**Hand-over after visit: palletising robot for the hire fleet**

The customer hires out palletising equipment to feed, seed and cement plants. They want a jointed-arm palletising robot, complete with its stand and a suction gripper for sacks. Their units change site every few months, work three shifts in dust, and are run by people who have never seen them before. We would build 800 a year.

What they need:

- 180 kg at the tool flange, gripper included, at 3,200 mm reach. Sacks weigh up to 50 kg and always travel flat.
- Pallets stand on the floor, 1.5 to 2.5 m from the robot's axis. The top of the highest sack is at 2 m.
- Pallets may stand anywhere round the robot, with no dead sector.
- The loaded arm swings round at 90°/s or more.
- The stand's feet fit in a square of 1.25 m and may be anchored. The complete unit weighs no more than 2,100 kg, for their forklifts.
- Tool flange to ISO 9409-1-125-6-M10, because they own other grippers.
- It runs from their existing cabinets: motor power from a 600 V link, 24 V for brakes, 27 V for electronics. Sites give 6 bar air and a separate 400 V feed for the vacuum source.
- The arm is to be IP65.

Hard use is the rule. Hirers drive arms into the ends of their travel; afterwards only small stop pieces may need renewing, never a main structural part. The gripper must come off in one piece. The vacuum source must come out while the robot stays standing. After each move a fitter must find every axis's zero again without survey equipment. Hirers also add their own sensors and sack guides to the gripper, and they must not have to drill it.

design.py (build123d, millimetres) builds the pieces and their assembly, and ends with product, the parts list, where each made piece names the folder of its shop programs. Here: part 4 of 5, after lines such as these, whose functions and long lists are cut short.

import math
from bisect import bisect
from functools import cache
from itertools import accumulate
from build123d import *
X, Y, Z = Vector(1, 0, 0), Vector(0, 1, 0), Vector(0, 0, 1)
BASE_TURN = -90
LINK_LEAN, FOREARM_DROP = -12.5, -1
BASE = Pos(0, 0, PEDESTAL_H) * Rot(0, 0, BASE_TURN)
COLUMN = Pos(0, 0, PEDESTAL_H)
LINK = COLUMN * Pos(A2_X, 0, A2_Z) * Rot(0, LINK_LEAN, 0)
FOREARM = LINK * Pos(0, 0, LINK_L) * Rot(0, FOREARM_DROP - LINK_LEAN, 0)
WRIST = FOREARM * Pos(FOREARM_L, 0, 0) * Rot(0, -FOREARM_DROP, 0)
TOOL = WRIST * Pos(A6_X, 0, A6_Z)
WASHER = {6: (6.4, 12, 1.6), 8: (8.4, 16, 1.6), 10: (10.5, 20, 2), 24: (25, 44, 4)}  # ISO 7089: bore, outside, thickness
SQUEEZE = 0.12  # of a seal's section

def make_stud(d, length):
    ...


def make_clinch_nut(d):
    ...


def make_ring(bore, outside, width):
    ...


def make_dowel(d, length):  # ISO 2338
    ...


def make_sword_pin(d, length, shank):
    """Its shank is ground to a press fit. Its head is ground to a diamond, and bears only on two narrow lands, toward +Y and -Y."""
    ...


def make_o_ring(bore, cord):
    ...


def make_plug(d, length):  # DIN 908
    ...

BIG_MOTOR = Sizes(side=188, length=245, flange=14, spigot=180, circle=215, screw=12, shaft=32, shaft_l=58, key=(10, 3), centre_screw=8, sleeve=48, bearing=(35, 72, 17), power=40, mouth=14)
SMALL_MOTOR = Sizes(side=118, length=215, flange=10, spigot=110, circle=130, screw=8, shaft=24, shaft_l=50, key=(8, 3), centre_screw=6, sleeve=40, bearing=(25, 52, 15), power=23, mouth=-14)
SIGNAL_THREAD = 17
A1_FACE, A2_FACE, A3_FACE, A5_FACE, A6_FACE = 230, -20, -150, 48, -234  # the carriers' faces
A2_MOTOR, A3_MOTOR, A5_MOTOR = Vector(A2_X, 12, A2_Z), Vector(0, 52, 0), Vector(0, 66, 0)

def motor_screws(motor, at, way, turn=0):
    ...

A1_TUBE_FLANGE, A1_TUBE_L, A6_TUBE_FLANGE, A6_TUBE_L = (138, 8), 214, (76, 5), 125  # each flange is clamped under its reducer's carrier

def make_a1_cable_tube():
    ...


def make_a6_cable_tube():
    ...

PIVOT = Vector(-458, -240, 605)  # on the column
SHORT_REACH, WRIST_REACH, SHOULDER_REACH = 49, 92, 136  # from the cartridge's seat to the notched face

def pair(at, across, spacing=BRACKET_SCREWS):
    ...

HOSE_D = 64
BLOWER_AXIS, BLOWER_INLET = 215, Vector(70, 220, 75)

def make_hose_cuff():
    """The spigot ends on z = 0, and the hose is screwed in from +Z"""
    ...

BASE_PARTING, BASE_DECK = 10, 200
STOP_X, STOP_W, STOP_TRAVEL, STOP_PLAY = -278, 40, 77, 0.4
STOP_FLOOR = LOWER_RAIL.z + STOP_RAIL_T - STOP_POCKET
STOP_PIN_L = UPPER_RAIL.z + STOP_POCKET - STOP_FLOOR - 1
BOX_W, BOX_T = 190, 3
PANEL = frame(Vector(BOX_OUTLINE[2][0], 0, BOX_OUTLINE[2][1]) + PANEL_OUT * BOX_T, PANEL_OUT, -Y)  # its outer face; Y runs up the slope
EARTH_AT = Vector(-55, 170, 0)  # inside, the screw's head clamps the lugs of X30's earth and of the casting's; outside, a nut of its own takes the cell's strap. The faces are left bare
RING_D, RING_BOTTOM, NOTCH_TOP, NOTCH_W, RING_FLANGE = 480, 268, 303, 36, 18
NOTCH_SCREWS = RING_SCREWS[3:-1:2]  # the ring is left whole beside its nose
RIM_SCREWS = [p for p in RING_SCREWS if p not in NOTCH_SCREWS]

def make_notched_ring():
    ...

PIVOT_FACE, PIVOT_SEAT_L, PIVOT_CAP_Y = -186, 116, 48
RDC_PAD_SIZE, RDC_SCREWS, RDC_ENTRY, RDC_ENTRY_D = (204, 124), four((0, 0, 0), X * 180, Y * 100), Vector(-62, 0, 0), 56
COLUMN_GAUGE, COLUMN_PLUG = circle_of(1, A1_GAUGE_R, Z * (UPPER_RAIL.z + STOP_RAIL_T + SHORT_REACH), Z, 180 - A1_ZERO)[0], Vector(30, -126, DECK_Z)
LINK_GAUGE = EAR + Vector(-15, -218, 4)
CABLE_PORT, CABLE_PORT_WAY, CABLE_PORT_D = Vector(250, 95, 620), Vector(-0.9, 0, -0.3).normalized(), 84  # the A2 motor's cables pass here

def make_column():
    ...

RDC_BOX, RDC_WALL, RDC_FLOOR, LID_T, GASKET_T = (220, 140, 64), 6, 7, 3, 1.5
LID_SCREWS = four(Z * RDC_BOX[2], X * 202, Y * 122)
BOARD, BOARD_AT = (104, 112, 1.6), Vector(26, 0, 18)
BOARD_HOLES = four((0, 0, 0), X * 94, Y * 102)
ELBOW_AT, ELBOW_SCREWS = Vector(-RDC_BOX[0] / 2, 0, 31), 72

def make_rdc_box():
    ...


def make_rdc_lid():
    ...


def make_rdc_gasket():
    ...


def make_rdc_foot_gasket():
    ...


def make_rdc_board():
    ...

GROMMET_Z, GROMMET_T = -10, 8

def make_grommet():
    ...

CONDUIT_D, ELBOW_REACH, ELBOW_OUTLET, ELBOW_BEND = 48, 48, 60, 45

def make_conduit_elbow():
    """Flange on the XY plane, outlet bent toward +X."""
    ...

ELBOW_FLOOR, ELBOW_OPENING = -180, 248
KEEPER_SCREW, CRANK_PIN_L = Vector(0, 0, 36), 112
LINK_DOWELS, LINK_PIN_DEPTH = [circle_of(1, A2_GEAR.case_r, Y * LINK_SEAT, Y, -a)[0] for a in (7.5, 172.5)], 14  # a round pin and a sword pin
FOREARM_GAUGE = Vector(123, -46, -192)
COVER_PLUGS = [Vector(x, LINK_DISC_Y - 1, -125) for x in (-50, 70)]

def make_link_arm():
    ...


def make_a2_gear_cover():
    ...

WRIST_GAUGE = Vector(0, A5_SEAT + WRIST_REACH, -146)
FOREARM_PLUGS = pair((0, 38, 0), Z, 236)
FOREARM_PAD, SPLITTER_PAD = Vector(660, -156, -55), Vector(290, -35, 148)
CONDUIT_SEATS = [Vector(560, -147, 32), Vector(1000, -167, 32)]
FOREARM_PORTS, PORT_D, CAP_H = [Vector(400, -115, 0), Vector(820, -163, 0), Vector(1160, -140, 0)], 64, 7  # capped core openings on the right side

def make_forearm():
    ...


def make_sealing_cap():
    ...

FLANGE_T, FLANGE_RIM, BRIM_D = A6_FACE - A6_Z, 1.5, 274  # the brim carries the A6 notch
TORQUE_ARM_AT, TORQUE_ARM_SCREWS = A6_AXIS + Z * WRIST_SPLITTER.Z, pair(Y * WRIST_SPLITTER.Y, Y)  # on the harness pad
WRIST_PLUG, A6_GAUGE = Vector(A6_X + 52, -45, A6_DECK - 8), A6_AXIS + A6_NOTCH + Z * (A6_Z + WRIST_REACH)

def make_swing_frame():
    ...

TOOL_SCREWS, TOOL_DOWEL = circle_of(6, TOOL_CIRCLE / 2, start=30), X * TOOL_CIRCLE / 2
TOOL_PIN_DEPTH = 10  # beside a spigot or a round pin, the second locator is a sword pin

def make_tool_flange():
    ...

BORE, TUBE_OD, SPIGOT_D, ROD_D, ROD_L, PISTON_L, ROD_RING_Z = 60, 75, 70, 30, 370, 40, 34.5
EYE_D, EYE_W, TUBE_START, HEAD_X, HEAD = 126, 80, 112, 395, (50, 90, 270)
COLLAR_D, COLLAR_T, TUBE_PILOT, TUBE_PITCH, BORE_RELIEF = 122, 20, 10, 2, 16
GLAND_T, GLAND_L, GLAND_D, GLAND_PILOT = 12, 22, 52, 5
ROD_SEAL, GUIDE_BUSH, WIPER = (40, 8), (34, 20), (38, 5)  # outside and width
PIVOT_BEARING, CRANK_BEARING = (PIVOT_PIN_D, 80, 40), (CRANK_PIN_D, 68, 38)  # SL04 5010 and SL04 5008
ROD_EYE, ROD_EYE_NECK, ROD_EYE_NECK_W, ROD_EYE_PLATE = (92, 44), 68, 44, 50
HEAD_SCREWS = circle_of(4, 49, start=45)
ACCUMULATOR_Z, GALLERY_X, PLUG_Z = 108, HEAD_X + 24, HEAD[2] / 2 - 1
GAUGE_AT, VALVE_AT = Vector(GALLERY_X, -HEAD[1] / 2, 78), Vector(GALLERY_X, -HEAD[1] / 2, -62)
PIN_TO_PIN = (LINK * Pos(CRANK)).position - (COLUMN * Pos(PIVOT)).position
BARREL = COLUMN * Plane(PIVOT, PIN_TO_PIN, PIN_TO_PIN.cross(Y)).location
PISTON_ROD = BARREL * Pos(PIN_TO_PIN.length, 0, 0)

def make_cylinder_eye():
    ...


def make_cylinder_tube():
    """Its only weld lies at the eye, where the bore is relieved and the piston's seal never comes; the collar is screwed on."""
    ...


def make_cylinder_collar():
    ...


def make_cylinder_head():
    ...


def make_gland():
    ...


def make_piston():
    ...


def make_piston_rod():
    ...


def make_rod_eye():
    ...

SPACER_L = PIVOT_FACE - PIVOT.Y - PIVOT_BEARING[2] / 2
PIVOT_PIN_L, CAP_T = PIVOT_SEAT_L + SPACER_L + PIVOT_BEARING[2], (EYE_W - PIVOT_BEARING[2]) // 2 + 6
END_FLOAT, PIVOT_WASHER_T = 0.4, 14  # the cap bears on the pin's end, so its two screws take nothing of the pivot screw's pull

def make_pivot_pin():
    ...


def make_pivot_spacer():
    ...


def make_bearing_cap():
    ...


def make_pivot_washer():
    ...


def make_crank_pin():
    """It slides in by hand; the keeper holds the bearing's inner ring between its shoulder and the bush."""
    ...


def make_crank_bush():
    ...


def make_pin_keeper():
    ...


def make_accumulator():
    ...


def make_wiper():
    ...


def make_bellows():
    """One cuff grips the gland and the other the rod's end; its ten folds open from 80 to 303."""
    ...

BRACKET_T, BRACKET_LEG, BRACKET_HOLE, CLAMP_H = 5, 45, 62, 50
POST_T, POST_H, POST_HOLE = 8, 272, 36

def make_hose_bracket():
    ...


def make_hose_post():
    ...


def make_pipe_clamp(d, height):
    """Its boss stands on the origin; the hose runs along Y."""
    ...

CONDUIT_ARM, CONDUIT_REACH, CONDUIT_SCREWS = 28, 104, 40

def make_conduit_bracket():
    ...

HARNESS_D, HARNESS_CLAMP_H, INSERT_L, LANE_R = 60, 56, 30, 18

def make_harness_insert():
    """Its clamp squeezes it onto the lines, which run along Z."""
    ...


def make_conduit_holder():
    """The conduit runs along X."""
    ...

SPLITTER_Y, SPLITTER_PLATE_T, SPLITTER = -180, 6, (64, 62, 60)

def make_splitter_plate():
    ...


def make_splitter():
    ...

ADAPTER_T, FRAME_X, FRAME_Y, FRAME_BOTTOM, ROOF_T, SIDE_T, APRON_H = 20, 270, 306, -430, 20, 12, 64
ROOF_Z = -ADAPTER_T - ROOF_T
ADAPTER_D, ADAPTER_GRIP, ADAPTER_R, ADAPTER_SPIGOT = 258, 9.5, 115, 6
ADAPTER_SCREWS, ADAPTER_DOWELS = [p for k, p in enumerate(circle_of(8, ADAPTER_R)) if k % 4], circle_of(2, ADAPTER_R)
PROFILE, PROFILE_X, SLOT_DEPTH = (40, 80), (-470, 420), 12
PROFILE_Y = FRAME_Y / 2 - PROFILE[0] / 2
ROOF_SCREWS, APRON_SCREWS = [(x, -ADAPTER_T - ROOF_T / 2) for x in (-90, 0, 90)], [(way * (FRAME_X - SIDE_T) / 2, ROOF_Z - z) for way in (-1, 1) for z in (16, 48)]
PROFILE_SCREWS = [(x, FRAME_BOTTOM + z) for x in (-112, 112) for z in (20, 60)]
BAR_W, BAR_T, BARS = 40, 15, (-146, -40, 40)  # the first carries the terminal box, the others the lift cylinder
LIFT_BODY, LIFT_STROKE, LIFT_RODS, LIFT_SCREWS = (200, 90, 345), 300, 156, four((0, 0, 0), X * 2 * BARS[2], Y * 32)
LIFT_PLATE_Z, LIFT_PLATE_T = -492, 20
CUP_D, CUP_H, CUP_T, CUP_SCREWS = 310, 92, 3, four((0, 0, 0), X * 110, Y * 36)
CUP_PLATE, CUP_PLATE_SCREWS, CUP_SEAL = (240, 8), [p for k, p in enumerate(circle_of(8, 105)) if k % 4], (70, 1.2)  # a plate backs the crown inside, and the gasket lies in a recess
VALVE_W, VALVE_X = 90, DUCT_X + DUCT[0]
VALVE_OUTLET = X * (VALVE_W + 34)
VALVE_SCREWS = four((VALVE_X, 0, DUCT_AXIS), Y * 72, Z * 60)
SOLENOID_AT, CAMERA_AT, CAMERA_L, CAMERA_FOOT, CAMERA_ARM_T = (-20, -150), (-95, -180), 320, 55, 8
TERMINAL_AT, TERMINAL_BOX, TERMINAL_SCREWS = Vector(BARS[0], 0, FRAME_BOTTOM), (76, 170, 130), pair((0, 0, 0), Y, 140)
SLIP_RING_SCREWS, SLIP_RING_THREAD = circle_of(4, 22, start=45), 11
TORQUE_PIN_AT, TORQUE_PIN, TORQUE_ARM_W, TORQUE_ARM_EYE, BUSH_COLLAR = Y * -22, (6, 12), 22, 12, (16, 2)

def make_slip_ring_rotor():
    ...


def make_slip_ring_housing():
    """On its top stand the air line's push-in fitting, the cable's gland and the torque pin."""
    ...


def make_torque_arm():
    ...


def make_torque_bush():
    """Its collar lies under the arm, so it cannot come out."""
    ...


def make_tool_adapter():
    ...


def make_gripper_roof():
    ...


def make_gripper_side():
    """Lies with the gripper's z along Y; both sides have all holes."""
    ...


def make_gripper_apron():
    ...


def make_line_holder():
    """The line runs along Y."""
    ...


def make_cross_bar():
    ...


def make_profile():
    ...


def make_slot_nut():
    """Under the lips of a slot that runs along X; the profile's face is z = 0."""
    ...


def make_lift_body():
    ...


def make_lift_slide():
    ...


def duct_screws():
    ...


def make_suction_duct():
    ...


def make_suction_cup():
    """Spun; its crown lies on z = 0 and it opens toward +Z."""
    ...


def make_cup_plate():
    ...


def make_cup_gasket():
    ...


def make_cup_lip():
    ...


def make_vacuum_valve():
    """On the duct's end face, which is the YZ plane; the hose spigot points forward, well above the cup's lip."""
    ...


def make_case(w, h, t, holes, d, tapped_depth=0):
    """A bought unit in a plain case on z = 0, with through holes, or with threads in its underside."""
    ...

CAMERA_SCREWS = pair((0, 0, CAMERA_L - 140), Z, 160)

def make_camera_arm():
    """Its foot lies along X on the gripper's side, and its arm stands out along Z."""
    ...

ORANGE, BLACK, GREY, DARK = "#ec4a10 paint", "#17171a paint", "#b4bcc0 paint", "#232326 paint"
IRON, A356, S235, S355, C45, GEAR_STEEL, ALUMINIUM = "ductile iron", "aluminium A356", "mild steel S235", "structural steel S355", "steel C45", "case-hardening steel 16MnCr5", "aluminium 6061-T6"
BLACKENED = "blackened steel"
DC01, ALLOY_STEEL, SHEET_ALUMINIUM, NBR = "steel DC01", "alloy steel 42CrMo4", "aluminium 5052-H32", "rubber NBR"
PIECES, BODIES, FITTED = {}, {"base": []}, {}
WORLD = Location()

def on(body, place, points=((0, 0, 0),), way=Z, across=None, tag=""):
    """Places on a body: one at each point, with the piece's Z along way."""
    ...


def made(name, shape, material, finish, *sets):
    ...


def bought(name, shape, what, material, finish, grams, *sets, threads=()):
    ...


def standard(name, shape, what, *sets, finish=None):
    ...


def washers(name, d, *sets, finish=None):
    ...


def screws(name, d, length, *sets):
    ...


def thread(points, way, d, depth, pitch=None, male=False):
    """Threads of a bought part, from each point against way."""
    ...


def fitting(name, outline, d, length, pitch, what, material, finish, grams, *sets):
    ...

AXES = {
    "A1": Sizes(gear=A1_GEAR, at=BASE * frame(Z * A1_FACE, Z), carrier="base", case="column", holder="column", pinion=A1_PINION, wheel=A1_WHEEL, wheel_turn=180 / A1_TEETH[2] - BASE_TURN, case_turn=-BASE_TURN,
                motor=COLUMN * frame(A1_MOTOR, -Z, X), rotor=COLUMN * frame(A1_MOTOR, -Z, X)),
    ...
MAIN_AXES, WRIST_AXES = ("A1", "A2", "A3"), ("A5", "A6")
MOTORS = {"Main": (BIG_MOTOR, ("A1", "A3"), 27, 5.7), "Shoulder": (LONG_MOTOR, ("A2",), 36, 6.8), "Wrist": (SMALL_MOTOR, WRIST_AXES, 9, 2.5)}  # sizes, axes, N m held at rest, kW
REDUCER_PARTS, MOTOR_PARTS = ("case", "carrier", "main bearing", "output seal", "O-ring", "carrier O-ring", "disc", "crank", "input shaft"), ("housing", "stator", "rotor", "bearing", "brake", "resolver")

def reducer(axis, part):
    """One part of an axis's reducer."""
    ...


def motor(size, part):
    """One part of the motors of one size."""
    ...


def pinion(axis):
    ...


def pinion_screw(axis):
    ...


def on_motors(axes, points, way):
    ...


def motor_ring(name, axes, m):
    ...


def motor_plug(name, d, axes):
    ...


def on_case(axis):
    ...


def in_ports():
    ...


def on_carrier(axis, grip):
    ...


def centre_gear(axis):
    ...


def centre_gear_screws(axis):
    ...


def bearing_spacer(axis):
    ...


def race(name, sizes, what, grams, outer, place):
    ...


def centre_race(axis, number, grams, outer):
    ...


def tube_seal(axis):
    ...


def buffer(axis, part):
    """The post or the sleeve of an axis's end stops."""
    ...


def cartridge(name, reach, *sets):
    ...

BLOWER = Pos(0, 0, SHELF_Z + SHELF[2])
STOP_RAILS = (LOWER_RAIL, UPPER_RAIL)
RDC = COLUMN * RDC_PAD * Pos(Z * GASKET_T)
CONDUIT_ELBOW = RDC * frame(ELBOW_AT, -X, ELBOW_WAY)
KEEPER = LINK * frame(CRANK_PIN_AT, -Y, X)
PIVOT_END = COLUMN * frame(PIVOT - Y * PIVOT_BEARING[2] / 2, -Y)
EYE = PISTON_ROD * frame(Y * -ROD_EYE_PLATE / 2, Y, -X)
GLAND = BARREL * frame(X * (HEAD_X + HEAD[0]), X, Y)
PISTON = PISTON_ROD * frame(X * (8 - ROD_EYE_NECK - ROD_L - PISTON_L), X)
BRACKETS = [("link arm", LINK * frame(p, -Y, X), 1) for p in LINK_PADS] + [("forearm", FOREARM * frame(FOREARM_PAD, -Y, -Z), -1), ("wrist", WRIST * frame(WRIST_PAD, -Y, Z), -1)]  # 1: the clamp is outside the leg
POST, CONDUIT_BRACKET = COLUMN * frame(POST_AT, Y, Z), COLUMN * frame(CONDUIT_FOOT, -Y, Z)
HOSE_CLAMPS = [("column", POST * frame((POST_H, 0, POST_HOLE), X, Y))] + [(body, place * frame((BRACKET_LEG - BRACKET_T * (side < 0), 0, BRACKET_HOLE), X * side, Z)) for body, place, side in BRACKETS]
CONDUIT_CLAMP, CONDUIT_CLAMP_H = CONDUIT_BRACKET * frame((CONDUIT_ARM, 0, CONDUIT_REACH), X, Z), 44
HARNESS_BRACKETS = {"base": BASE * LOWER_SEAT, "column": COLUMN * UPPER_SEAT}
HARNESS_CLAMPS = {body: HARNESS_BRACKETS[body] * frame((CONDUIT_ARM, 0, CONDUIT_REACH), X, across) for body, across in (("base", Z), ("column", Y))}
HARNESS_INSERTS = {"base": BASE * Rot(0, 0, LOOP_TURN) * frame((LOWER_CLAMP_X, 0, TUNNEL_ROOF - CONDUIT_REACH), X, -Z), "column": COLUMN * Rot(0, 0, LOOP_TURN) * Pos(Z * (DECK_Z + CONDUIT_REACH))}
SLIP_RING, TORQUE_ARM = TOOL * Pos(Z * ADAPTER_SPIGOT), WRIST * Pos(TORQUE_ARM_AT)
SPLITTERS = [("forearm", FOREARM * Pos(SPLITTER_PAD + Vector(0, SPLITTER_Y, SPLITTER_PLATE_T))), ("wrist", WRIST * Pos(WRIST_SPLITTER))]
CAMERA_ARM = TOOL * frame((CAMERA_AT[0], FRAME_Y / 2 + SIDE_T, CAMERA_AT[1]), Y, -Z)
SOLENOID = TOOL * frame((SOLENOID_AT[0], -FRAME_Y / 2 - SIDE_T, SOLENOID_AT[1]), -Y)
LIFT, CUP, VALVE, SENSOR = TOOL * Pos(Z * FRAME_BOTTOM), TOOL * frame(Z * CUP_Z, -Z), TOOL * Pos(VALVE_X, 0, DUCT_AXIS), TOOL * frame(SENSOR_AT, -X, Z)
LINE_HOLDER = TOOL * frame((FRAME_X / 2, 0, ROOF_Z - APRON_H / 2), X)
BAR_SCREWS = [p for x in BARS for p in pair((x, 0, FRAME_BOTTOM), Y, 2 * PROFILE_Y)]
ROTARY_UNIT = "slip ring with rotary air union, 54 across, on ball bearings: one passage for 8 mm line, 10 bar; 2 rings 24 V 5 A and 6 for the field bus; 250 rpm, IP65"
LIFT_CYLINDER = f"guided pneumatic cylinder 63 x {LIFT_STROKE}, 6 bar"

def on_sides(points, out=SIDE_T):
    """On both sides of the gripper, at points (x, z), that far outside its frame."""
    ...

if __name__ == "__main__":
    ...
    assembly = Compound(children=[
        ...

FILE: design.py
        *standard("Earth nut", make_clinch_nut(6), "CLINCH M6", on("base", BASE * PANEL, [EARTH_AT - Z * BOX_T], -Z)),  # Earth nut
        *made("A1 cable tube", make_a1_cable_tube(), C45, BLACKENED, on("base", COLUMN, [Z * (A1_FACE - A1_TUBE_FLANGE[1])])),  # A1 cable tube
        *reducer("A1", "case"),  # A1 reducer case
        *reducer("A1", "carrier"),  # A1 reducer carrier
        *reducer("A1", "main bearing"),  # A1 reducer main bearing
        *reducer("A1", "output seal"),  # A1 reducer output seal
        *reducer("A1", "O-ring"),  # A1 reducer O-ring
        *reducer("A1", "carrier O-ring"),  # A1 reducer carrier O-ring
        *reducer("A1", "disc"),  # A1 reducer disc
        *reducer("A1", "crank"),  # A1 reducer crank
        *reducer("A1", "input shaft"),  # A1 reducer input shaft
        *centre_gear("A1"),  # A1 centre gear
        *centre_gear_screws("A1"),  # A1 centre gear screw
        *bearing_spacer("A1"),  # A1 bearing spacer
        *centre_race("A1", 61824, 420, True),  # A1 centre bearing outer ring
        *centre_race("A1", 61824, 230, False),  # A1 centre bearing inner ring
        *tube_seal("A1"),  # A1 tube seal
        *bought("Drain plug", make_plug(10, 8), "screw plug DIN 908 M10x1 with seal", S235, "zinc steel", 9, *in_ports(), threads=thread([(0, 0, 0)], Z, 10, 8, 1, True)),  # Drain plug
        *screws("A1 carrier screw", 16, 60, on_carrier("A1", A1_FACE - BASE_DECK)),  # A1 carrier screw
        *made("Notched ring", make_notched_ring(), IRON, ORANGE, on("column", COLUMN)),  # Notched ring
        *screws("Long ring screw", 12, 100, on("column", COLUMN, [p + Z * RING_BOTTOM for p in RIM_SCREWS], -Z)),  # Long ring screw
        *screws("Short ring screw", 12, 65, on("column", COLUMN, [p + Z * NOTCH_TOP for p in NOTCH_SCREWS], -Z)),  # Short ring screw
        *made("Column", make_column(), IRON, ORANGE, on("column", COLUMN)),  # Column
        *reducer("A2", "case"),  # A2 reducer case
        *reducer("A2", "carrier"),  # A2 reducer carrier
        *reducer("A2", "main bearing"),  # A2 reducer main bearing
        *reducer("A2", "output seal"),  # A2 reducer output seal
        *reducer("A2", "O-ring"),  # A2 reducer O-ring
        *reducer("A2", "carrier O-ring"),  # A2 reducer carrier O-ring
        *reducer("A2", "disc"),  # A2 reducer disc
        *reducer("A2", "crank"),  # A2 reducer crank
        *screws("A2 carrier screw", 16, 60, on_carrier("A2", A2_MOTOR.Y - A2_FACE)),  # A2 carrier screw
        *screws("A2 case screw", 12, 140, on_case("A2")),  # A2 case screw
        *made("A2 gear cover", make_a2_gear_cover(), IRON, ORANGE, on("link arm", LINK)),  # A2 gear cover
        *standard("Link dowel", make_dowel(12, 24), "ISO2338 12x24", on("link arm", LINK, [LINK_DOWELS[0] - Y * (LINK_PIN_DEPTH - 0.5)], Y)),  # Link dowel
        *bought("Link sword pin", make_sword_pin(12, 24, LINK_PIN_DEPTH), "flat-sided dowel pin 12 p6 / g6 x 24, hardened and ground", ALLOY_STEEL, "steel", 17, on("link arm", LINK, [LINK_DOWELS[1] - Y * (LINK_PIN_DEPTH - 0.5)], Y, X)),  # Link sword pin
        *made("Link arm", make_link_arm(), IRON, ORANGE, on("link arm", LINK)),  # Link arm
        *reducer("A3", "case"),  # A3 reducer case
        *reducer("A3", "carrier"),  # A3 reducer carrier
        *reducer("A3", "main bearing"),  # A3 reducer main bearing
        *reducer("A3", "output seal"),  # A3 reducer output seal
        *reducer("A3", "O-ring"),  # A3 reducer O-ring
        *reducer("A3", "carrier O-ring"),  # A3 reducer carrier O-ring
        *reducer("A3", "disc"),  # A3 reducer disc
        *reducer("A3", "crank"),  # A3 reducer crank
        *screws("A3 carrier screw", 12, 55, on_carrier("A3", A3_FACE - ELBOW_FLOOR)),  # A3 carrier screw
        *screws("A3 case screw", 10, 100, on_case("A3")),  # A3 case screw
        *made("Forearm", make_forearm(), A356, ORANGE, on("forearm", FOREARM)),  # Forearm
        *bought("Sealing cap", make_sealing_cap(), "sealing cap 64 x 7, rubber on a steel core", NBR, ORANGE, 30, on("forearm", FOREARM, FOREARM_PORTS, -Y)),  # Sealing cap
        *reducer("A5", "case"),  # A5 reducer case
        *reducer("A5", "carrier"),  # A5 reducer carrier
        *reducer("A5", "main bearing"),  # A5 reducer main bearing
        *reducer("A5", "output seal"),  # A5 reducer output seal
        *reducer("A5", "O-ring"),  # A5 reducer O-ring
        *reducer("A5", "carrier O-ring"),  # A5 reducer carrier O-ring
        *reducer("A5", "disc"),  # A5 reducer disc
        *reducer("A5", "crank"),  # A5 reducer crank
        *washers("A5 carrier washer", 8, on_carrier("A5", A5_MOTOR.Y - A5_FACE)),  # A5 carrier washer
        *screws("A5 carrier screw", 8, 40, on_carrier("A5", A5_MOTOR.Y - A5_FACE + WASHER[8][2])),  # A5 carrier screw
        *screws("Wrist case screw", 8, 65, on_case("A5"), on_case("A6")),  # Wrist case screw
        *made("Swing frame", make_swing_frame(), A356, ORANGE, on("wrist", WRIST)),  # Swing frame
        *reducer("A6", "case"),  # A6 reducer case
        *reducer("A6", "carrier"),  # A6 reducer carrier
        *reducer("A6", "main bearing"),  # A6 reducer main bearing
        *reducer("A6", "output seal"),  # A6 reducer output seal
        *reducer("A6", "O-ring"),  # A6 reducer O-ring
        *reducer("A6", "carrier O-ring"),  # A6 reducer carrier O-ring
        *reducer("A6", "disc"),  # A6 reducer disc
        *reducer("A6", "crank"),  # A6 reducer crank
        *reducer("A6", "input shaft"),  # A6 reducer input shaft
        *centre_gear("A6"),  # A6 centre gear
        *centre_gear_screws("A6"),  # A6 centre gear screw
        *bearing_spacer("A6"),  # A6 bearing spacer
        *centre_race("A6", 61816, 100, True),  # A6 centre bearing outer ring
        *centre_race("A6", 61816, 55, False),  # A6 centre bearing inner ring
        *tube_seal("A6"),  # A6 tube seal
        *made("Tool flange", make_tool_flange(), ALLOY_STEEL, BLACKENED, on("tool", TOOL)),  # Tool flange
        *made("A6 cable tube", make_a6_cable_tube(), C45, BLACKENED, on("tool", TOOL, [Z * (FLANGE_T - A6_TUBE_FLANGE[1])])),  # A6 cable tube
        *screws("A6 carrier screw", 8, 20, on_carrier("A6", FLANGE_T - 9)),  # A6 carrier screw
        *motor("Main", "housing"),  # Main motor housing
        *motor("Main", "stator"),  # Main motor stator
        *motor("Main", "rotor"),  # Main motor rotor
        *motor("Main", "bearing"),  # Main motor bearing
        *motor("Main", "brake"),  # Main motor brake
        *motor("Main", "resolver"),  # Main motor resolver
        *motor("Shoulder", "housing"),  # Shoulder motor housing
        *motor("Shoulder", "stator"),  # Shoulder motor stator
        *motor("Shoulder", "rotor"),  # Shoulder motor rotor
        *motor("Shoulder", "bearing"),  # Shoulder motor bearing
        *motor("Shoulder", "brake"),  # Shoulder motor brake
        *motor("Shoulder", "resolver"),  # Shoulder motor resolver
        *motor_ring("Main motor O-ring", MAIN_AXES, BIG_MOTOR),  # Main motor O-ring
        *screws("Main motor screw", 12, 30, *on_motors(MAIN_AXES[:2], lambda m: motor_screws(m, Z * -m.flange, Z), -Z)),  # Main motor screw
        *screws("Elbow motor screw", 12, 40, *on_motors(MAIN_AXES[2:], lambda m: motor_screws(m, Z * -m.flange, Z), -Z)),  # Elbow motor screw
        *motor("Wrist", "housing"),  # Wrist motor housing
        *motor("Wrist", "stator"),  # Wrist motor stator
        *motor("Wrist", "rotor"),  # Wrist motor rotor
        *motor("Wrist", "bearing"),  # Wrist motor bearing
        *motor("Wrist", "brake"),  # Wrist motor brake
        *motor("Wrist", "resolver"),  # Wrist motor resolver
        *motor_ring("Wrist motor O-ring", WRIST_AXES, SMALL_MOTOR),  # Wrist motor O-ring
        *screws("Wrist motor screw", 8, 25, *on_motors(WRIST_AXES, lambda m: motor_screws(m, Z * -m.flange, Z), -Z)),  # Wrist motor screw
        *motor_plug("Power plug", BIG_MOTOR.power, MAIN_AXES),  # Power plug
        *motor_plug("Wrist power plug", SMALL_MOTOR.power, WRIST_AXES),  # Wrist power plug
        *motor_plug("Resolver plug", SIGNAL_THREAD, AXES),  # Resolver plug
        *pinion("A1"),  # A1 pinion
        *pinion("A2"),  # A2 pinion
        *pinion("A3"),  # A3 pinion
        *pinion("A5"),  # A5 pinion
        *pinion("A6"),  # A6 pinion
        *pinion_screw("A1"),  # A1 pinion screw
        *pinion_screw("A2"),  # A2 pinion screw
        *pinion_screw("A3"),  # A3 pinion screw
        *pinion_screw("A5"),  # A5 pinion screw
        *pinion_screw("A6"),  # A6 pinion screw
        *made("Cylinder eye", make_cylinder_eye(), S355, BLACK, on("barrel", BARREL, [Y * -EYE_W / 2], Y)),  # Cylinder eye
        *made("Cylinder tube", make_cylinder_tube(), S355, BLACK, on("barrel", BARREL, [X * TUBE_START], X)),  # Cylinder tube
        *made("Cylinder collar", make_cylinder_collar(), S355, BLACK, on("barrel", BARREL, [X * (HEAD_X - COLLAR_T)], X)),  # Cylinder collar
        *bought("Tube O-ring", make_o_ring(SPIGOT_D - 3, 2), "O-ring 67 x 2", NBR, "black rubber", 1, on("barrel", BARREL, [X * (HEAD_X + TUBE_PILOT - 5.2)], X)),  # Tube O-ring
        *made("Cylinder head", make_cylinder_head(), C45, BLACK, on("barrel", BARREL)),  # Cylinder head
        *bought("Rod seal", make_ring(ROD_D - 10 * SQUEEZE, *ROD_SEAL), "hydraulic rod seal 30 x 40 x 8, 400 bar", "TPU", "blue plastic", 5, on("barrel", GLAND, [Z * (-GLAND_PILOT - ROD_SEAL[1])])),  # Rod seal
        *made("Gland", make_gland(), C45, BLACK, on("barrel", GLAND)),  # Gland
        *bought("Guide bush", make_ring(ROD_D + 0.06, *GUIDE_BUSH), "plain bearing bush 30 x 34 x 20", "sintered bronze", "bronze", 30, on("barrel", GLAND, [Z * -GLAND_PILOT])),  # Guide bush
        *bought("Rod wiper", make_wiper(), "metal-cased rod wiper 30 x 38 x 5", "TPU", "blue plastic", 6, on("barrel", GLAND, [Z * (GLAND_L - WIPER[1])])),  # Rod wiper
        *screws("Head screw", 12, 80, on("barrel", GLAND, [p + Z * GLAND_T for p in HEAD_SCREWS])),  # Head screw
        *bought("Rod bellows", make_bellows(), "rod bellows 52 / 30, 70 to 310 long", "rubber CR", "black rubber", 70, on("barrel", GLAND, [Z * GLAND_T])),  # Rod bellows
        *bought("Accumulator", make_accumulator(), "diaphragm accumulator 0.9 l, 330 bar, nitrogen, with port seal", S355, BLACK, 3200, on("barrel", BARREL, pair(X * HEAD_X, Z, 2 * ACCUMULATOR_Z), -X), threads=thread([(0, 0, 0)], Z, 18, 12, 1.5, True)),  # Accumulator
        *fitting("Pressure gauge", [(9, 0), (9, 14), (31, 14), (31, 40), (33, 40), (33, 46), (29, 46), (29, 44)], 12, 10, 1.5, "pressure gauge 63 mm, 0 to 400 bar, with seal", "stainless steel 304", "stainless steel", 210, on("barrel", BARREL, [GAUGE_AT], -Y)),  # Pressure gauge
        *fitting("Filling valve", [(10, 0), (10, 8), (7, 8), (7, 14), (10, 14), (10, 34)], 12, 10, 1.5, "test and filling coupling with cap and seal, 630 bar", S235, "zinc steel", 70, on("barrel", BARREL, [VALVE_AT], -Y)),  # Filling valve
        *bought("Gallery plug", make_plug(12, 10), "screw plug DIN 908 M12x1.5 with seal", S235, "zinc steel", 14, on("barrel", BARREL, [(GALLERY_X, 0, PLUG_Z)]), threads=thread([(0, 0, 0)], Z, 12, 10, 1.5, True)),  # Gallery plug
        *bought("Bursting plug", make_plug(12, 10), "safety plug M12x1.5 with seal and a bursting disc for 330 bar", "stainless steel 303", "stainless steel", 14, on("barrel", BARREL, [(GALLERY_X, 0, -PLUG_Z)], -Z), threads=thread([(0, 0, 0)], Z, 12, 10, 1.5, True)),  # Bursting plug
        *made("Piston", make_piston(), IRON, "steel", on("rod", PISTON)),  # Piston
        *bought("Piston seal", make_ring(BORE - 10, BORE + 10 * SQUEEZE, 7.8), "hydraulic piston seal 60 x 50 x 8, 400 bar", "TPU", "blue plastic", 8, on("rod", PISTON, [Z * 16.1])),  # Piston seal
        *bought("Rod O-ring", make_o_ring(ROD_D - 1, 2), "O-ring 29 x 2, 90 Shore A", NBR, "black rubber", 1, on("rod", PISTON, [Z * (ROD_RING_Z + 1.3)])),  # Rod O-ring
        *screws("Piston screw", 20, 50, on("rod", PISTON, [Z * 12], -Z)),  # Piston screw
        *made("Piston rod", make_piston_rod(), "hardened shaft steel", "chrome", on("rod", PISTON, [Z * (PISTON_L - 8)])),  # Piston rod
        *standard("Rod stud", make_stud(20, 50), "ROD M20x50", on("rod", PISTON_ROD, [X * (21 - ROD_EYE_NECK)], X)),  # Rod stud
        *made("Rod eye", make_rod_eye(), S355, BLACK, on("rod", EYE)),  # Rod eye
        *race("Pivot bearing", PIVOT_BEARING, "roller bearing SL04 5010", 500, True, on("barrel", PIVOT_END, [Z * -PIVOT_BEARING[2]])),  # Pivot bearing outer ring
        *race("Pivot bearing", PIVOT_BEARING, "roller bearing SL04 5010", 260, False, on("column", PIVOT_END, [Z * -PIVOT_BEARING[2]])),  # Pivot bearing inner ring
        *race("Crank bearing", CRANK_BEARING, "roller bearing SL04 5008", 370, True, on("rod", PISTON_ROD, [Y * CRANK_BEARING[2] / 2], -Y)),  # Crank bearing outer ring
        *race("Crank bearing", CRANK_BEARING, "roller bearing SL04 5008", 190, False, on("link arm", PISTON_ROD, [Y * CRANK_BEARING[2] / 2], -Y)),  # Crank bearing inner ring
        *made("Pivot pin", make_pivot_pin(), ALLOY_STEEL, BLACKENED, on("column", PIVOT_END, [Z * -PIVOT_PIN_L])),  # Pivot pin
        *made("Pivot spacer", make_pivot_spacer(), S355, BLACKENED, on("column", PIVOT_END, [Z * (-PIVOT_BEARING[2] - SPACER_L)])),  # Pivot spacer
        *made("Bearing cap", make_bearing_cap(), C45, BLACKENED, on("column", PIVOT_END)),  # Bearing cap
        *screws("Cap screw", 10, 40, on("column", PIVOT_END, pair(Z * CAP_T, Y, 26))),  # Cap screw
        *made("Pivot washer", make_pivot_washer(), C45, "zinc steel", on("column", COLUMN, [(PIVOT.X, PIVOT_CAP_Y, PIVOT.Z)], Y)),  # Pivot washer
        *screws("Pivot screw", 16, 160, on("column", COLUMN, [(PIVOT.X, PIVOT_CAP_Y + PIVOT_WASHER_T, PIVOT.Z)], Y)),  # Pivot screw
        *made("Crank bush", make_crank_bush(), ALLOY_STEEL, BLACKENED, on("link arm", KEEPER, [Z * (-CRANK_PIN_L - 1)])),  # Crank bush
        *made("Crank pin", make_crank_pin(), ALLOY_STEEL, BLACKENED, on("link arm", KEEPER, [Z * -CRANK_PIN_L])),  # Crank pin
        *made("Pin keeper", make_pin_keeper(), S235, "zinc steel", on("link arm", KEEPER)),  # Pin keeper
        *screws("Keeper screw", 8, 20, on("link arm", KEEPER, [(0, y, 6) for y in (0, KEEPER_SCREW.Z)])),  # Keeper screw
        *buffer("A2", "post"),  # A2 buffer post
        *buffer("A2", "sleeve"),  # A2 buffer sleeve
        *buffer("A3", "post"),  # A3 buffer post
        *buffer("A3", "sleeve"),  # A3 buffer sleeve
        *buffer("A5", "post"),  # A5 buffer post
        *buffer("A5", "sleeve"),  # A5 buffer sleeve
        *cartridge("Zeroing cartridge", SHORT_REACH, on("column", COLUMN, [COLUMN_GAUGE]), on("forearm", FOREARM, [FOREARM_GAUGE], Y)),  # Zeroing cartridge
        *cartridge("Shoulder zeroing cartridge", SHOULDER_REACH, on("link arm", LINK, [LINK_GAUGE], -Y)),  # Shoulder zeroing cartridge

        *cartridge("Wrist zeroing cartridge", WRIST_REACH, on("wrist", WRIST, [WRIST_GAUGE], Y), on("wrist", WRIST, [A6_GAUGE])),  # Wrist zeroing cartridge
        *bought("Oil plug", make_plug(16, 12), "magnetic screw plug DIN 908 M16x1.5 with seal", S235, "zinc steel", 26, on("column", COLUMN, [COLUMN_PLUG]), on("link arm", LINK, COVER_PLUGS, -Y), on("forearm", FOREARM, FOREARM_PLUGS, Y), on("wrist", WRIST, [WRIST_PLUG]), threads=thread([(0, 0, 0)], Z, 16, 12, 1.5, True)),  # Oil plug
        *bought("Cable grommet", make_grommet(), "split cable entry grommet for a 56 mm hole, 7 cables", "rubber EPDM", "black rubber", 20, on("column", RDC, [RDC_ENTRY + Z * GROMMET_Z])),  # Cable grommet
        *bought("Edge grommet", make_ring(CABLE_PORT_D - 12, CABLE_PORT_D + 2, 14), "open rubber grommet for an 84 mm hole", "rubber EPDM", "black rubber", 28, on("column", COLUMN, [CABLE_PORT + CABLE_PORT_WAY * 56], -CABLE_PORT_WAY)),  # Edge grommet
        *made("Foot gasket", make_rdc_foot_gasket(), NBR, "black rubber", on("column", RDC, [Z * -GASKET_T])),  # Foot gasket
        *made("Resolver box", make_rdc_box(), A356, BLACK, on("column", RDC)),  # Resolver box
        *screws("Box screw", 6, 20, on("column", RDC, [p + Z * RDC_FLOOR for p in RDC_SCREWS])),  # Box screw
        *made("Resolver board", make_rdc_board(), "FR4", "green", on("column", RDC, [BOARD_AT])),  # Resolver board
        *screws("Board screw", 3, 8, on("column", RDC, [BOARD_AT + p + Z * BOARD[2] for p in BOARD_HOLES])),  # Board screw
        *made("Box gasket", make_rdc_gasket(), NBR, "black rubber", on("column", RDC, [Z * RDC_BOX[2]])),  # Box gasket
        *made("Box lid", make_rdc_lid(), SHEET_ALUMINIUM, BLACK, on("column", RDC, [Z * (RDC_BOX[2] + GASKET_T)])),  # Box lid
        *screws("Lid screw", 5, 16, on("column", RDC, [p + Z * (GASKET_T + LID_T) for p in LID_SCREWS])),  # Lid screw
        *bought("Conduit elbow", make_conduit_elbow(), f"swivelling flange elbow, {ELBOW_BEND} degrees, for 48 mm corrugated conduit", "PA6", "black plastic", 140, on("column", CONDUIT_ELBOW)),  # Conduit elbow
        *screws("Elbow screw", 5, 12, on("column", CONDUIT_ELBOW, pair(Z * 6, Y, ELBOW_SCREWS))),  # Elbow screw
        *made("Hose post", make_hose_post(), S355, DARK, on("column", POST)),  # Hose post
        *made("Hose bracket", make_hose_bracket(), S235, "zinc steel", *[on(body, place) for body, place, _ in BRACKETS]),  # Hose bracket
        *made("Conduit bracket", make_conduit_bracket(), S235, BLACK, on("column", CONDUIT_BRACKET, tag="conduit"), *[on(body, place, tag=body) for body, place in HARNESS_BRACKETS.items()]),  # Conduit bracket
        *bought("Harness clamp", make_pipe_clamp(HARNESS_D, HARNESS_CLAMP_H), "two-part pipe clamp 60 mm with M8 boss", S235, "zinc steel", 125, *[on(body, place, tag=body) for body, place in HARNESS_CLAMPS.items()], threads=thread([(0, 0, 0)], -Z, 8, 13)),  # Harness clamp
        *bought("Harness clamp insert", make_harness_insert(), "split strain relief insert for a 60 mm clamp, 8 lines", NBR, "black rubber", 80, *[on(body, place, tag=body) for body, place in HARNESS_INSERTS.items()]),  # Harness clamp insert
        *screws("Harness screw, thread lock", 8, 16, *[on(body, place, pair(Z * BRACKET_T, Y, CONDUIT_SCREWS), tag=body) for body, place in HARNESS_BRACKETS.items()], *[on(body, place, [Z * -BRACKET_T], -Z, tag=f"{body} clamp") for body, place in HARNESS_CLAMPS.items()]),  # Harness screw, thread lock
        *screws("Bracket screw", 8, 16, on("column", CONDUIT_BRACKET, pair(Z * BRACKET_T, Y, CONDUIT_SCREWS)), *[on(body, place, pair(Z * BRACKET_T, X)) for body, place, _ in BRACKETS], on("forearm", FOREARM, [p - Y * 6 for p in CONDUIT_SEATS], -Y)),  # Bracket screw
        *bought("Hose clamp", make_pipe_clamp(HOSE_D, CLAMP_H), "two-part pipe clamp 64 mm with M8 boss", S235, "zinc steel", 120, *[on(*clamp) for clamp in HOSE_CLAMPS], threads=thread([(0, 0, 0)], -Z, 8, 13)),  # Hose clamp
        *bought("Conduit clamp", make_pipe_clamp(CONDUIT_D, CONDUIT_CLAMP_H), "two-part pipe clamp 48 mm with M8 boss", S235, BLACK, 95, on("column", CONDUIT_CLAMP), threads=thread([(0, 0, 0)], -Z, 8, 13)),  # Conduit clamp
        *screws("Clamp screw", 8, 16, *[on(body, place, [Z * -BRACKET_T], -Z) for body, place in [*HOSE_CLAMPS[1:], ("column", CONDUIT_CLAMP)]]),  # Clamp screw
        *screws("Post screw", 8, 20, on("column", POST, pair(Z * POST_T, X, 26), tag="foot"), on(*HOSE_CLAMPS[0], [Z * -POST_T], -Z, tag="clamp")),  # Post screw
        *bought("Conduit holder", make_conduit_holder(), "holder for 42 mm corrugated conduit", "PA6", "black plastic", 25, on("forearm", FOREARM, CONDUIT_SEATS, -Y)),  # Conduit holder
        *made("Splitter plate", make_splitter_plate(), ALUMINIUM, BLACK, on("forearm", FOREARM, [SPLITTER_PAD])),  # Splitter plate
        *screws("Splitter plate screw", 8, 20, on("forearm", FOREARM, pair(SPLITTER_PAD + Z * SPLITTER_PLATE_T, Y, 44))),  # Splitter plate screw
        *bought("Harness splitter", make_splitter(), "harness junction box with plug connectors and strain relief, 630 V 57 A", "PA6", "black plastic", 260, *[on(*splitter) for splitter in SPLITTERS]),  # Harness splitter
        *screws("Splitter screw", 6, 12, *[on(*splitter, pair(Z * 5, X, 84)) for splitter in SPLITTERS]),  # Splitter screw
        *made("Tool adapter", make_tool_adapter(), ALUMINIUM, "aluminium", on("tool", TOOL, [Z * -ADAPTER_T])),  # Tool adapter
        *bought("Slip ring rotor", make_slip_ring_rotor(), ROTARY_UNIT, "stainless steel 303", "stainless steel", 450, on("tool", SLIP_RING), threads=thread(SLIP_RING_SCREWS, -Z, 4, SLIP_RING_THREAD)),  # Slip ring rotor
        *bought("Slip ring housing", make_slip_ring_housing(), ROTARY_UNIT, ALUMINIUM, BLACK, 500, on("wrist", SLIP_RING)),  # Slip ring housing
        *screws("Slip ring screw", 4, 35, on("tool", TOOL, [p - Z * ADAPTER_T for p in SLIP_RING_SCREWS], -Z)),  # Slip ring screw
        *made("Torque arm", make_torque_arm(), S235, "zinc steel", on("wrist", TORQUE_ARM)),  # Torque arm
        *bought("Torque arm bush", make_torque_bush(), "collared rubber bush 6 x 12 x 7, 60 Shore A", NBR, "black rubber", 1, on("wrist", TORQUE_ARM, [TORQUE_PIN_AT])),  # Torque arm bush
        *screws("Torque arm screw, thread lock", 6, 16, on("wrist", TORQUE_ARM, [p + Z * BRACKET_T for p in TORQUE_ARM_SCREWS])),  # Torque arm screw, thread lock
        *made("Gripper roof", make_gripper_roof(), ALUMINIUM, "aluminium", on("tool", TOOL, [Z * ROOF_Z])),  # Gripper roof
        *screws("Tool screw", 10, 25, on("tool", TOOL, [p - Z * ADAPTER_GRIP for p in TOOL_SCREWS], -Z)),  # Tool screw
        *standard("Adapter dowel", make_dowel(10, 20), "ISO2338 10x20", on("tool", TOOL, [ADAPTER_DOWELS[0] + Z * (TOOL_PIN_DEPTH - 0.5 - ADAPTER_T)], -Z)),  # Adapter dowel
        *bought("Tool sword pin", make_sword_pin(10, 20, TOOL_PIN_DEPTH), "flat-sided dowel pin 10 r6 / g6 x 20, hardened and ground", ALLOY_STEEL, "steel", 10, on("tool", TOOL, [TOOL_DOWEL - Z * (TOOL_PIN_DEPTH + 0.5)], Z, X, "flange"), on("tool", TOOL, [ADAPTER_DOWELS[1] + Z * (TOOL_PIN_DEPTH - 0.5 - ADAPTER_T)], -Z, X, "adapter")),  # Tool sword pin
        *washers("Adapter washer", 10, on("tool", TOOL, [p + Z * ROOF_Z for p in ADAPTER_SCREWS], -Z)),  # Adapter washer
        *screws("Adapter screw", 10, 40, on("tool", TOOL, [p + Z * (ROOF_Z - WASHER[10][2]) for p in ADAPTER_SCREWS], -Z)),  # Adapter screw
        *made("Gripper side", make_gripper_side(), ALUMINIUM, "aluminium", on("tool", TOOL, [Y * -FRAME_Y / 2, Y * (FRAME_Y / 2 + SIDE_T)], -Y)),  # Gripper side
        *screws("Roof screw", 8, 30, *on_sides(ROOF_SCREWS)),  # Roof screw
        *made("Gripper apron", make_gripper_apron(), ALUMINIUM, "aluminium", *[on("tool", TOOL, [(way * (FRAME_X / 2 - SIDE_T), 0, ROOF_Z - APRON_H / 2)], X * way) for way in (-1, 1)]),  # Gripper apron
        *screws("Apron screw", 6, 25, *on_sides(APRON_SCREWS)),  # Apron screw
        *bought("Line holder", make_line_holder(), "screw-in holder M6 with a coupling for 6 mm air line", "brass C360", "nickel", 35, on("tool", LINE_HOLDER), threads=thread([(0, 0, 0)], Z, 6, 10, male=True)),  # Line holder
        *made("Gripper rail", make_profile(), "aluminium 6063-T6", "aluminium", on("tool", TOOL, pair((PROFILE_X[0], 0, FRAME_BOTTOM + PROFILE[1] / 2), Y, 2 * PROFILE_Y), X, Y)),  # Gripper rail
        *bought("Slot nut", make_slot_nut(), "T-slot nut M8 for slot 8", S235, "zinc steel", 16, *on_sides(PROFILE_SCREWS, 0), on("tool", TOOL, BAR_SCREWS, -Z), threads=thread([Z * -2], Z, 8, 9)),  # Slot nut
        *screws("Rail screw", 8, 22, *on_sides(PROFILE_SCREWS)),  # Rail screw
        *made("Cross bar", make_cross_bar(), ALUMINIUM, "aluminium", on("tool", TOOL, [(x, 0, FRAME_BOTTOM - BAR_T) for x in BARS])),  # Cross bar
        *screws("Bar screw", 8, 25, on("tool", TOOL, [p - Z * BAR_T for p in BAR_SCREWS], -Z)),  # Bar screw
        *bought("Lift cylinder body", make_lift_body(), LIFT_CYLINDER, "aluminium 6063-T6", "aluminium", 8500, on("tool", LIFT), threads=thread(LIFT_SCREWS, -Z, 10, 22)),  # Lift cylinder body
        *bought("Lift cylinder slide", make_lift_slide(), LIFT_CYLINDER, C45, "chrome", 6500, on("lift", LIFT), threads=thread([p + Z * (LIFT_PLATE_Z - FRAME_BOTTOM) for p in duct_screws()], -Z, 10, LIFT_PLATE_T)),  # Lift cylinder slide
        *screws("Lift screw", 10, 30, on("tool", LIFT, [p - Z * BAR_T for p in LIFT_SCREWS], -Z)),  # Lift screw
        *made("Suction duct", make_suction_duct(), ALUMINIUM, "aluminium", on("lift", TOOL)),  # Suction duct
        *screws("Duct screw", 10, 35, on("lift", TOOL, [p + Z * (LIFT_PLATE_Z - 18) for p in duct_screws()], -Z)),  # Duct screw
        *made("Cup gasket", make_cup_gasket(), NBR, "black rubber", on("lift", CUP, [Z * -CUP_SEAL[1]])),  # Cup gasket
        *made("Suction cup", make_suction_cup(), "aluminium 1050-H14", BLACK, on("lift", CUP)),  # Suction cup
        *made("Cup plate", make_cup_plate(), ALUMINIUM, "aluminium", on("lift", CUP, [Z * CUP_T])),  # Cup plate
        *washers("Crown washer", 6, on("lift", CUP, CUP_PLATE_SCREWS, -Z)),  # Crown washer
        *screws("Crown screw", 6, 12, on("lift", CUP, [p - Z * WASHER[6][2] for p in CUP_PLATE_SCREWS], -Z)),  # Crown screw
        *screws("Cup screw", 8, 30, on("lift", CUP, [p + Z * (CUP_T + CUP_PLATE[1]) for p in CUP_SCREWS])),  # Cup screw
        *bought("Cup lip", make_cup_lip(), "foam sealing ring for a 310 mm sack cup", "foam", "black rubber", 90, on("lift", CUP)),  # Cup lip
        *bought("Vacuum valve", make_vacuum_valve(), "air-piloted 3/2 vacuum valve DN50 with flange seal, open at rest; piloted, it vents the cup", "aluminium A380", "#b8201c paint", 1600, on("lift", VALVE)),  # Vacuum valve
        *screws("Valve screw", 6, 100, on("lift", TOOL, [p + X * VALVE_W for p in VALVE_SCREWS], X)),  # Valve screw
        *bought("Hose cuff", make_hose_cuff(), "hose cuff for a 58 mm spigot, with worm-drive clip", "rubber EPDM", "grey rubber", 90, on("base", BLOWER, [BLOWER_INLET], Y, Z, "blower"), on("lift", VALVE, [VALVE_OUTLET], X, Z, "valve")),  # Hose cuff
        *bought("Vacuum switch", make_case(52, 30, 24, pair((0, 0, 0), X, 40), 4), "flange-mounted vacuum switch with seal, 24 V 1 W", "ABS", "orange plastic", 45, on("lift", SENSOR)),  # Vacuum switch
        *screws("Switch screw", 4, 30, on("lift", SENSOR, pair(Z * 24, X, 40))),  # Switch screw
        *bought("Solenoid valve", make_case(110, 52, 35, pair((0, 0, 0), Y, 36), 6), "5/2 and 3/2 solenoid valves on one base, 24 V 3 W", "aluminium A380", "aluminium", 420, on("tool", SOLENOID)),  # Solenoid valve
        *screws("Solenoid screw", 6, 45, on("tool", SOLENOID, pair(Z * 35, Y, 36))),  # Solenoid screw
        *bought("Terminal box", make_case(*TERMINAL_BOX, TERMINAL_SCREWS, 6, 12), "field bus terminal box 24 V, IP65", "ABS", "#d8d2bc plastic", 600, on("tool", TOOL, [TERMINAL_AT]), threads=thread(TERMINAL_SCREWS, -Z, 6, 12)),  # Terminal box
        *screws("Terminal box screw", 6, 25, on("tool", TOOL, [TERMINAL_AT + p - Z * BAR_T for p in TERMINAL_SCREWS], -Z)),  # Terminal box screw
        *made("Camera arm", make_camera_arm(), SHEET_ALUMINIUM, "white paint", on("tool", CAMERA_ARM)),  # Camera arm
        *bought("Camera", make_case(230, 64, 62, pair((0, 0, 0), X, 160), 6, 12), "3D camera 24 V 12 W", ALUMINIUM, BLACK, 1100, on("tool", CAMERA_ARM, [(CAMERA_SCREWS[0] + CAMERA_SCREWS[1]) / 2], X, Z), threads=thread(pair((0, 0, 0), X, 160), -Z, 6, 12)),  # Camera
        *screws("Camera screw", 6, 16, on("tool", CAMERA_ARM, pair((-CAMERA_FOOT, 0, CAMERA_ARM_T), X), tag="arm"), on("tool", CAMERA_ARM, [p - X * CAMERA_ARM_T for p in CAMERA_SCREWS], -X, tag="camera")),  # Camera screw
    ])

    # ------------------------------------------------------------ order of assembly
    def at(place, p=(0, 0, 0)):
        return [round(c, 3) for c in (place * Pos(p)).position]

    def way(place, v=Z):
        return [round(c, 6) for c in (place * Pos(v)).position - place.position]

    def named(name, tag=None):
        return [copy for copy, its_tag, _ in FITTED.get(name, []) if tag in (None, its_tag)]

    def put(name, travel, tag=None, side=Z):
        """The copies of a piece come from that side of their own; those from one side are one step."""
        steps = {}
        for copy, its_tag, place in FITTED[name]:
            if tag in (None, its_tag):
                steps.setdefault(tuple(way(place, side)), []).append(copy)
        return [{"put": some, "from": list(side), "travel": travel} for side, some in steps.items()]

    def fasten(name, tag=None):
        return put(name, int(PIECES[name]["bought"].split("x")[-1]) + 25, tag)

    def bring(some, place, side, travel):
        return {"put": some, "from": way(place, side), "travel": travel}

    def first(*some):
        return {"put": list(some)}

    def group(name, *steps):
        return {"group": name, "steps": list(steps)}

    def reducer_of(axis):
        return [copy for part in REDUCER_PARTS for copy in named(f"{axis} reducer {part}")]

    def rings(name):
        return [f"{name} outer ring-1", f"{name} inner ring-1"]

    def hollow_drive(axis):
        """A hollow reducer's input shaft comes loose: it stands on the anvil while its bearing is pressed on, and is then slid into the reducer. The seal and the whole drive go into the casting from below."""
        place, shaft = AXES[axis].at, f"{axis} reducer input shaft-1"
        return [*put(f"{axis} tube seal", 100, side=-Z),
                group(f"{axis} input", first(shaft), *put(f"{axis} centre gear", 60), *fasten(f"{axis} centre gear screw"), *put(f"{axis} bearing spacer", 50), bring(rings(f"{axis} centre bearing"), place, Z, 30)),
                group(f"{axis} drive", first(*(copy for copy in reducer_of(axis) if copy != shaft)), *put("Drain plug", 20, axis), bring([f"@{axis} input"], place, Z, 150)),
                bring([f"@{axis} drive"], place, -Z, 120)]

    def size_of(axis):
        return next(size for size, (_, axes, *_) in MOTORS.items() if axis in axes)

    def motor_steps(axis):
        unit, flange = [copy for part in MOTOR_PARTS for copy in named(f"{size_of(axis)} motor {part}", axis)], "Main" if axis in MAIN_AXES else "Wrist"
        return [group(f"{axis} motor", first(*unit), *put(f"{flange} motor O-ring", 70, axis), *put(f"{axis} pinion", 70), *fasten(f"{axis} pinion screw")),
                bring([f"@{axis} motor"], AXES[axis].motor, -Z, 420), *put("Elbow motor screw" if axis == "A3" else f"{flange} motor screw", 280, axis)]

    def buffer_steps(axis):
        return [*put(f"{axis} buffer post", 90), *put(f"{axis} buffer sleeve", 90)]

    def stop_rail(name, k):
        """A rail with its two tubes, which are laid into its pocket and screwed to its ends. It is screwed down, and then dowelled."""
        steps, ends = [], (str(2 * k), str(2 * k + 1))
        for end in ends:
            steps += [group(f"crush tube {end}", first(*named("Crush tube", end)), *put("Stop cap", 15, end)), bring([f"@crush tube {end}"], BASE, STOP_RAILS[k].opens, 40), *fasten("Crush tube screw", end)]
        return [group(name.lower(), first(f"{name}-1"), *steps), bring([f"@{name.lower()}"], BASE, Z, 140), *put("Stop screw", 130, str(k)), *put("Stop dowel", 130, str(k))]

    def harness_holder(body, *path):
        """Clamp and insert go onto their bracket first. They are closed on the harness with A1 in the middle of its range."""
        return [group(f"{body} harness holder", first(*named("Conduit bracket", body)), *put("Harness clamp", 10, body), *fasten("Harness screw, thread lock", f"{body} clamp"), *put("Harness clamp insert", 40, body)),
                {"put": [f"@{body} harness holder"], "path": [list(move) for move in path]}, *fasten("Harness screw, thread lock", body)]

    def plug_steps(kind):
        """A plug comes along its motor from the rear, and then onto its socket."""
        return [{"put": [copy], "path": [way(place, Z * 15), way(AXES[axis].motor, Z * -160)]} for copy, axis, place in FITTED[kind]]

    TOP_RAILS = named("Long rail")[4:] + named("Short rail")[1:]
    ORDER = [
        first(*named("Foot plate")), *put("Pedestal leg", 50), bring(named("Long rail")[:2], WORLD, Z, 1000), bring(named("Long rail")[2:4], WORLD, Z, 650), bring(["Short rail-1"], WORLD, Z, 650), *put("Rail cleat", 30), *put("Blower shelf", 50),
        group("top frame", first("Top plate-1"), bring(TOP_RAILS[:2], WORLD, -Z, 20), bring(TOP_RAILS[2:], WORLD, -Z, 170)), bring(["@top frame"], WORLD, Z, 170),
        bring(["Blower-1"], WORLD, -X, 750), *fasten("Blower screw"), *put("Base pin", 50), *put("Sword pin", 50),
        group("service rail", first("Service rail-1"), *put("Rail flange", 20, side=-Z)), bring(["@service rail"], WORLD, -X, 170), *fasten("Service rail screw"),
        group("column", first("Column-1"), *hollow_drive("A1"), *put("Notched ring", 150, side=-Z), *fasten("Long ring screw"), *fasten("Short ring screw")),
        group("base", first("Base frame-1"), *stop_rail("Lower stop rail", 0), *put("Stop pin", 50), *stop_rail("Upper stop rail", 1), *put("A1 cable tube", 50), bring(["@column"], WORLD, Z, 250), *put("A1 carrier screw", 280),
              *harness_holder("base", Z * -220), *harness_holder("column", Z * 80, X * -140, Z * 300)),
        bring(["@base"], WORLD, Z, 100), *put("Base stud", 120), *put("Base washer", 80), *fasten("Base bolt"), *put("Base nut", 80),
        *put("Toothed washer", 10, "base"), *put("Earth lug", 10, "base"), *fasten("Bond screw"),
        group("panel", first("Connector panel-1"), bring(["Panel cheek-1"], BASE, -Y, 20), bring(["Panel cheek-2"], BASE, Y, 20), *put("Socket nut", 10), *put("Earth nut", 10),
              *put("Motor socket X30", 40), *fasten("Socket screw"), *put("Data socket X31", 30), *put("Data socket nut", 20), *put("Air inlet", 30), *put("Air inlet nut", 20),
              *put("Earth lug", 10, "socket"), *put("Earth lug", 10, "panel"), *put("Toothed washer", 10, "panel"), *fasten("Earth screw"), *put("Strap washer", 25), *put("Toothed washer", 25, "strap"), *put("Strap nut", 25)),
        bring(["@panel"], BASE, -X, 100), *fasten("Panel screw"),
        *buffer_steps("A2"), group("link arm", first("Link arm-1"), *put("Link dowel", 40), *put("Link sword pin", 40), *put("A2 gear cover", 60, side=Y), bring(reducer_of("A2"), LINK, Y, 60), *fasten("A2 case screw")),
        bring(["@link arm"], LINK, -Y, 200), *put("A2 carrier screw", 280),
        group("forearm", first("Forearm-1"), bring(reducer_of("A3"), FOREARM, -Y, 60), *fasten("A3 case screw"), bring(reducer_of("A5"), FOREARM, Y, 60), *fasten("Wrist case screw", "A5"), *put("Drain plug", 20, "A5"), *buffer_steps("A3"), *buffer_steps("A5")),
        bring(["@forearm"], FOREARM, Y, 150), *put("A3 carrier screw", 220),
        group("wrist", first("Swing frame-1"), *hollow_drive("A6"), *fasten("Wrist case screw", "A6"),
              group("flange", first("Tool flange-1"), *put("A6 cable tube", 20)), bring(["@flange"], TOOL, -Z, 150), *fasten("A6 carrier screw")),
        bring(["@wrist"], WRIST, Y, 60) | {"path": [way(WRIST, Y * 60), way(WRIST, X * 400)]}, *put("A5 carrier washer", 70), *put("A5 carrier screw", 110),
        *put("Oil plug", 110), *put("Edge grommet", 40), *put("Sealing cap", 25), *put("Zeroing cartridge", 60), *put("Shoulder zeroing cartridge", 150), *put("Wrist zeroing cartridge", 100),
        *[step for axis in AXES for step in motor_steps(axis)], *[step for kind in ("Power plug", "Wrist power plug", "Resolver plug") for step in plug_steps(kind)],
        group("piston", first("Piston-1"), *put("Rod O-ring", 15), *put("Piston rod", 20), *fasten("Piston screw"), {"put": ["Piston seal-1"], "from": way(PISTON, -Z), "travel": 40}),
        group("gland", first("Gland-1"), *put("Guide bush", 40, side=-Z), *put("Rod wiper", 20)),
        group("counterbalance", first("Cylinder tube-1"), bring(["Cylinder eye-1"], BARREL, -X, 20), bring(["Cylinder collar-1"], BARREL, X, 50), bring(["Tube O-ring-1"], BARREL, X, 20), bring(["@piston"], BARREL, X, 320),
              bring(["Cylinder head-1"], BARREL, X, 200), *put("Rod seal", 150), bring(["@gland"], BARREL, X, 150), *fasten("Head screw"), *put("Rod bellows", 120), *put("Rod stud", 50), bring(["Rod eye-1"], BARREL, X, 40),
              *put("Accumulator", 20), *put("Pressure gauge", 20), *put("Filling valve", 20), *put("Gallery plug", 20), *put("Bursting plug", 20),
              bring(rings("Pivot bearing"), BARREL, Y, 80), bring(["Pivot spacer-1"], BARREL, Y, 40), bring(rings("Crank bearing"), BARREL, Y, 60)),
        *put("Crank bush", 150), bring(["@counterbalance"], BARREL, -X, 110) | {"path": [way(BARREL, Y * -4), way(BARREL, X * -110), way(BARREL, Y * -250)]},
        *put("Pivot pin", 230), *put("Bearing cap", 40), *fasten("Cap screw"), *put("Pivot washer", 40), *fasten("Pivot screw"), *put("Crank pin", 150), *put("Pin keeper", 20), *fasten("Keeper screw"),
        group("resolver box", first("Resolver box-1"), *put("Conduit elbow", 20), *fasten("Elbow screw"), *put("Resolver board", 70), *put("Board screw", 70)),
        *put("Cable grommet", 25), *put("Foot gasket", 20), bring(["@resolver box"], RDC, Z, 30), *put("Box screw", 80), *put("Box gasket", 20), *put("Box lid", 20), *fasten("Lid screw"),
        *put("Hose post", 20), *put("Hose bracket", 20), *put("Conduit bracket", 20, "conduit"), *put("Conduit holder", 20), *fasten("Bracket screw"), *fasten("Post screw", "foot"), *put("Hose clamp", 10), *put("Conduit clamp", 10), *fasten("Clamp screw"), *fasten("Post screw", "clamp"),
        *put("Splitter plate", 20), *fasten("Splitter plate screw"), *put("Harness splitter", 20), *fasten("Splitter screw"),
        group("adapter", first("Tool adapter-1"), *put("Tool sword pin", 30, "flange"), bring(["Slip ring rotor-1", "Slip ring housing-1"], TOOL, Z, 20), *fasten("Slip ring screw")),
        bring(["@adapter"], TOOL, -Z, 190), *fasten("Tool screw"), *put("Adapter dowel", 30), *put("Tool sword pin", 30, "adapter"),
        group("torque arm", first("Torque arm-1"), *put("Torque arm bush", 15, side=-Z)), bring(["@torque arm"], WRIST, Z, 30), *fasten("Torque arm screw, thread lock"),
        group("cup", first("Suction cup-1"), *put("Cup plate", 100), *put("Crown washer", 10), *fasten("Crown screw"), *put("Cup lip", 20)),
        group("lift", first("Lift cylinder body-1", "Lift cylinder slide-1"), bring(["Cross bar-2", "Cross bar-3"], TOOL, Y, 250), *put("Lift screw", 90), *put("Suction duct", 20, side=-Z), *put("Duct screw", 110),
              *put("Cup gasket", 20), bring(["@cup"], CUP, Z, 20), *put("Cup screw", 130), *put("Vacuum valve", 20, side=X), *fasten("Valve screw"), *put("Vacuum switch", 20), *fasten("Switch screw")),
        group("terminal", first("Cross bar-1"), *put("Terminal box", 20), *fasten("Terminal box screw")),
        group("gripper", first("Gripper roof-1"), bring(["Gripper side-1"], TOOL, -Y, 20), bring(["Gripper side-2"], TOOL, Y, 20), *fasten("Roof screw"), *put("Gripper apron", 30), *fasten("Apron screw"), *put("Line holder", 20),
              *put("Gripper rail", 100, side=-Y), *put("Slot nut", 620, side=X), *fasten("Rail screw"), bring(["@terminal"], TOOL, -Z, 150), bring(["@lift"], TOOL, -Z, 400), *put("Bar screw", 40),
              *put("Solenoid valve", 20), *fasten("Solenoid screw"), *put("Camera arm", 20), *fasten("Camera screw", "arm"), *put("Camera", 20), *fasten("Camera screw", "camera")),
        bring(["@gripper"], TOOL, -Z, 40), *[{"put": [copy], "path": [way(TOOL, Z * -130), way(TOOL, X * 400)]} for copy in named("Adapter washer") + named("Adapter screw")], *put("Hose cuff", 40),
    ]

    # ------------------------------------------------------------ joints, gearing and drives
    def hinge(name, parent, child, place, axis=Z, p=(0, 0, 0), **more):
        return {"name": name, "type": "hinge", "on": parent, "moves": child, "at": at(place, p), "axis": way(place, axis), **more}

    # The ranges of the five axes are the controller's; the trailing stop and the buffers lie just beyond them.
    BENT = 90 + FOREARM_DROP - LINK_LEAN
    JOINTS = [
        hinge("A1", "base", "column", COLUMN, Z, Z * A1_FACE, range=[-185 + BASE_TURN, 185 + BASE_TURN]),
        hinge("A2", "column", "link arm", LINK, Y, Y * A2_FACE, range=[-50 - LINK_LEAN, 85 - LINK_LEAN]),
        hinge("A3", "link arm", "forearm", FOREARM, Y, Y * A3_FACE, range=[-BENT, 155 - BENT]),
        hinge("A5", "forearm", "wrist", WRIST, Y, Y * A5_FACE, range=[-120 + FOREARM_DROP, 65 + FOREARM_DROP]),
        hinge("A6", "wrist", "tool", TOOL, Z, Z * FLANGE_T, range=[-350, 350]),
        {"name": "lift", "type": "slide", "on": "tool", "moves": "lift", "at": at(LIFT), "axis": way(LIFT, -Z), "range": [0, LIFT_STROKE]},
        {"name": "trailing stop", "type": "slide", "on": "base", "moves": "stop", "at": at(BASE, (STOP_X, 0, STOP_FLOOR + STOP_PIN_L / 2)), "axis": way(BASE, Y), "range": [-STOP_TRAVEL, STOP_TRAVEL]},
        hinge("balancer pivot", "column", "barrel", BARREL, Y, range=[-22, 14]),
        {"name": "balancer rod", "type": "slide", "on": "barrel", "moves": "rod", "at": at(GLAND), "axis": way(GLAND), "range": [TUBE_START + 8 + PISTON_L - 8 + ROD_L + ROD_EYE_NECK - PIN_TO_PIN.length, HEAD_X + TUBE_PILOT - 8 + ROD_L + ROD_EYE_NECK - PIN_TO_PIN.length]},
    ]
    COUPLES, DRIVES = [], []
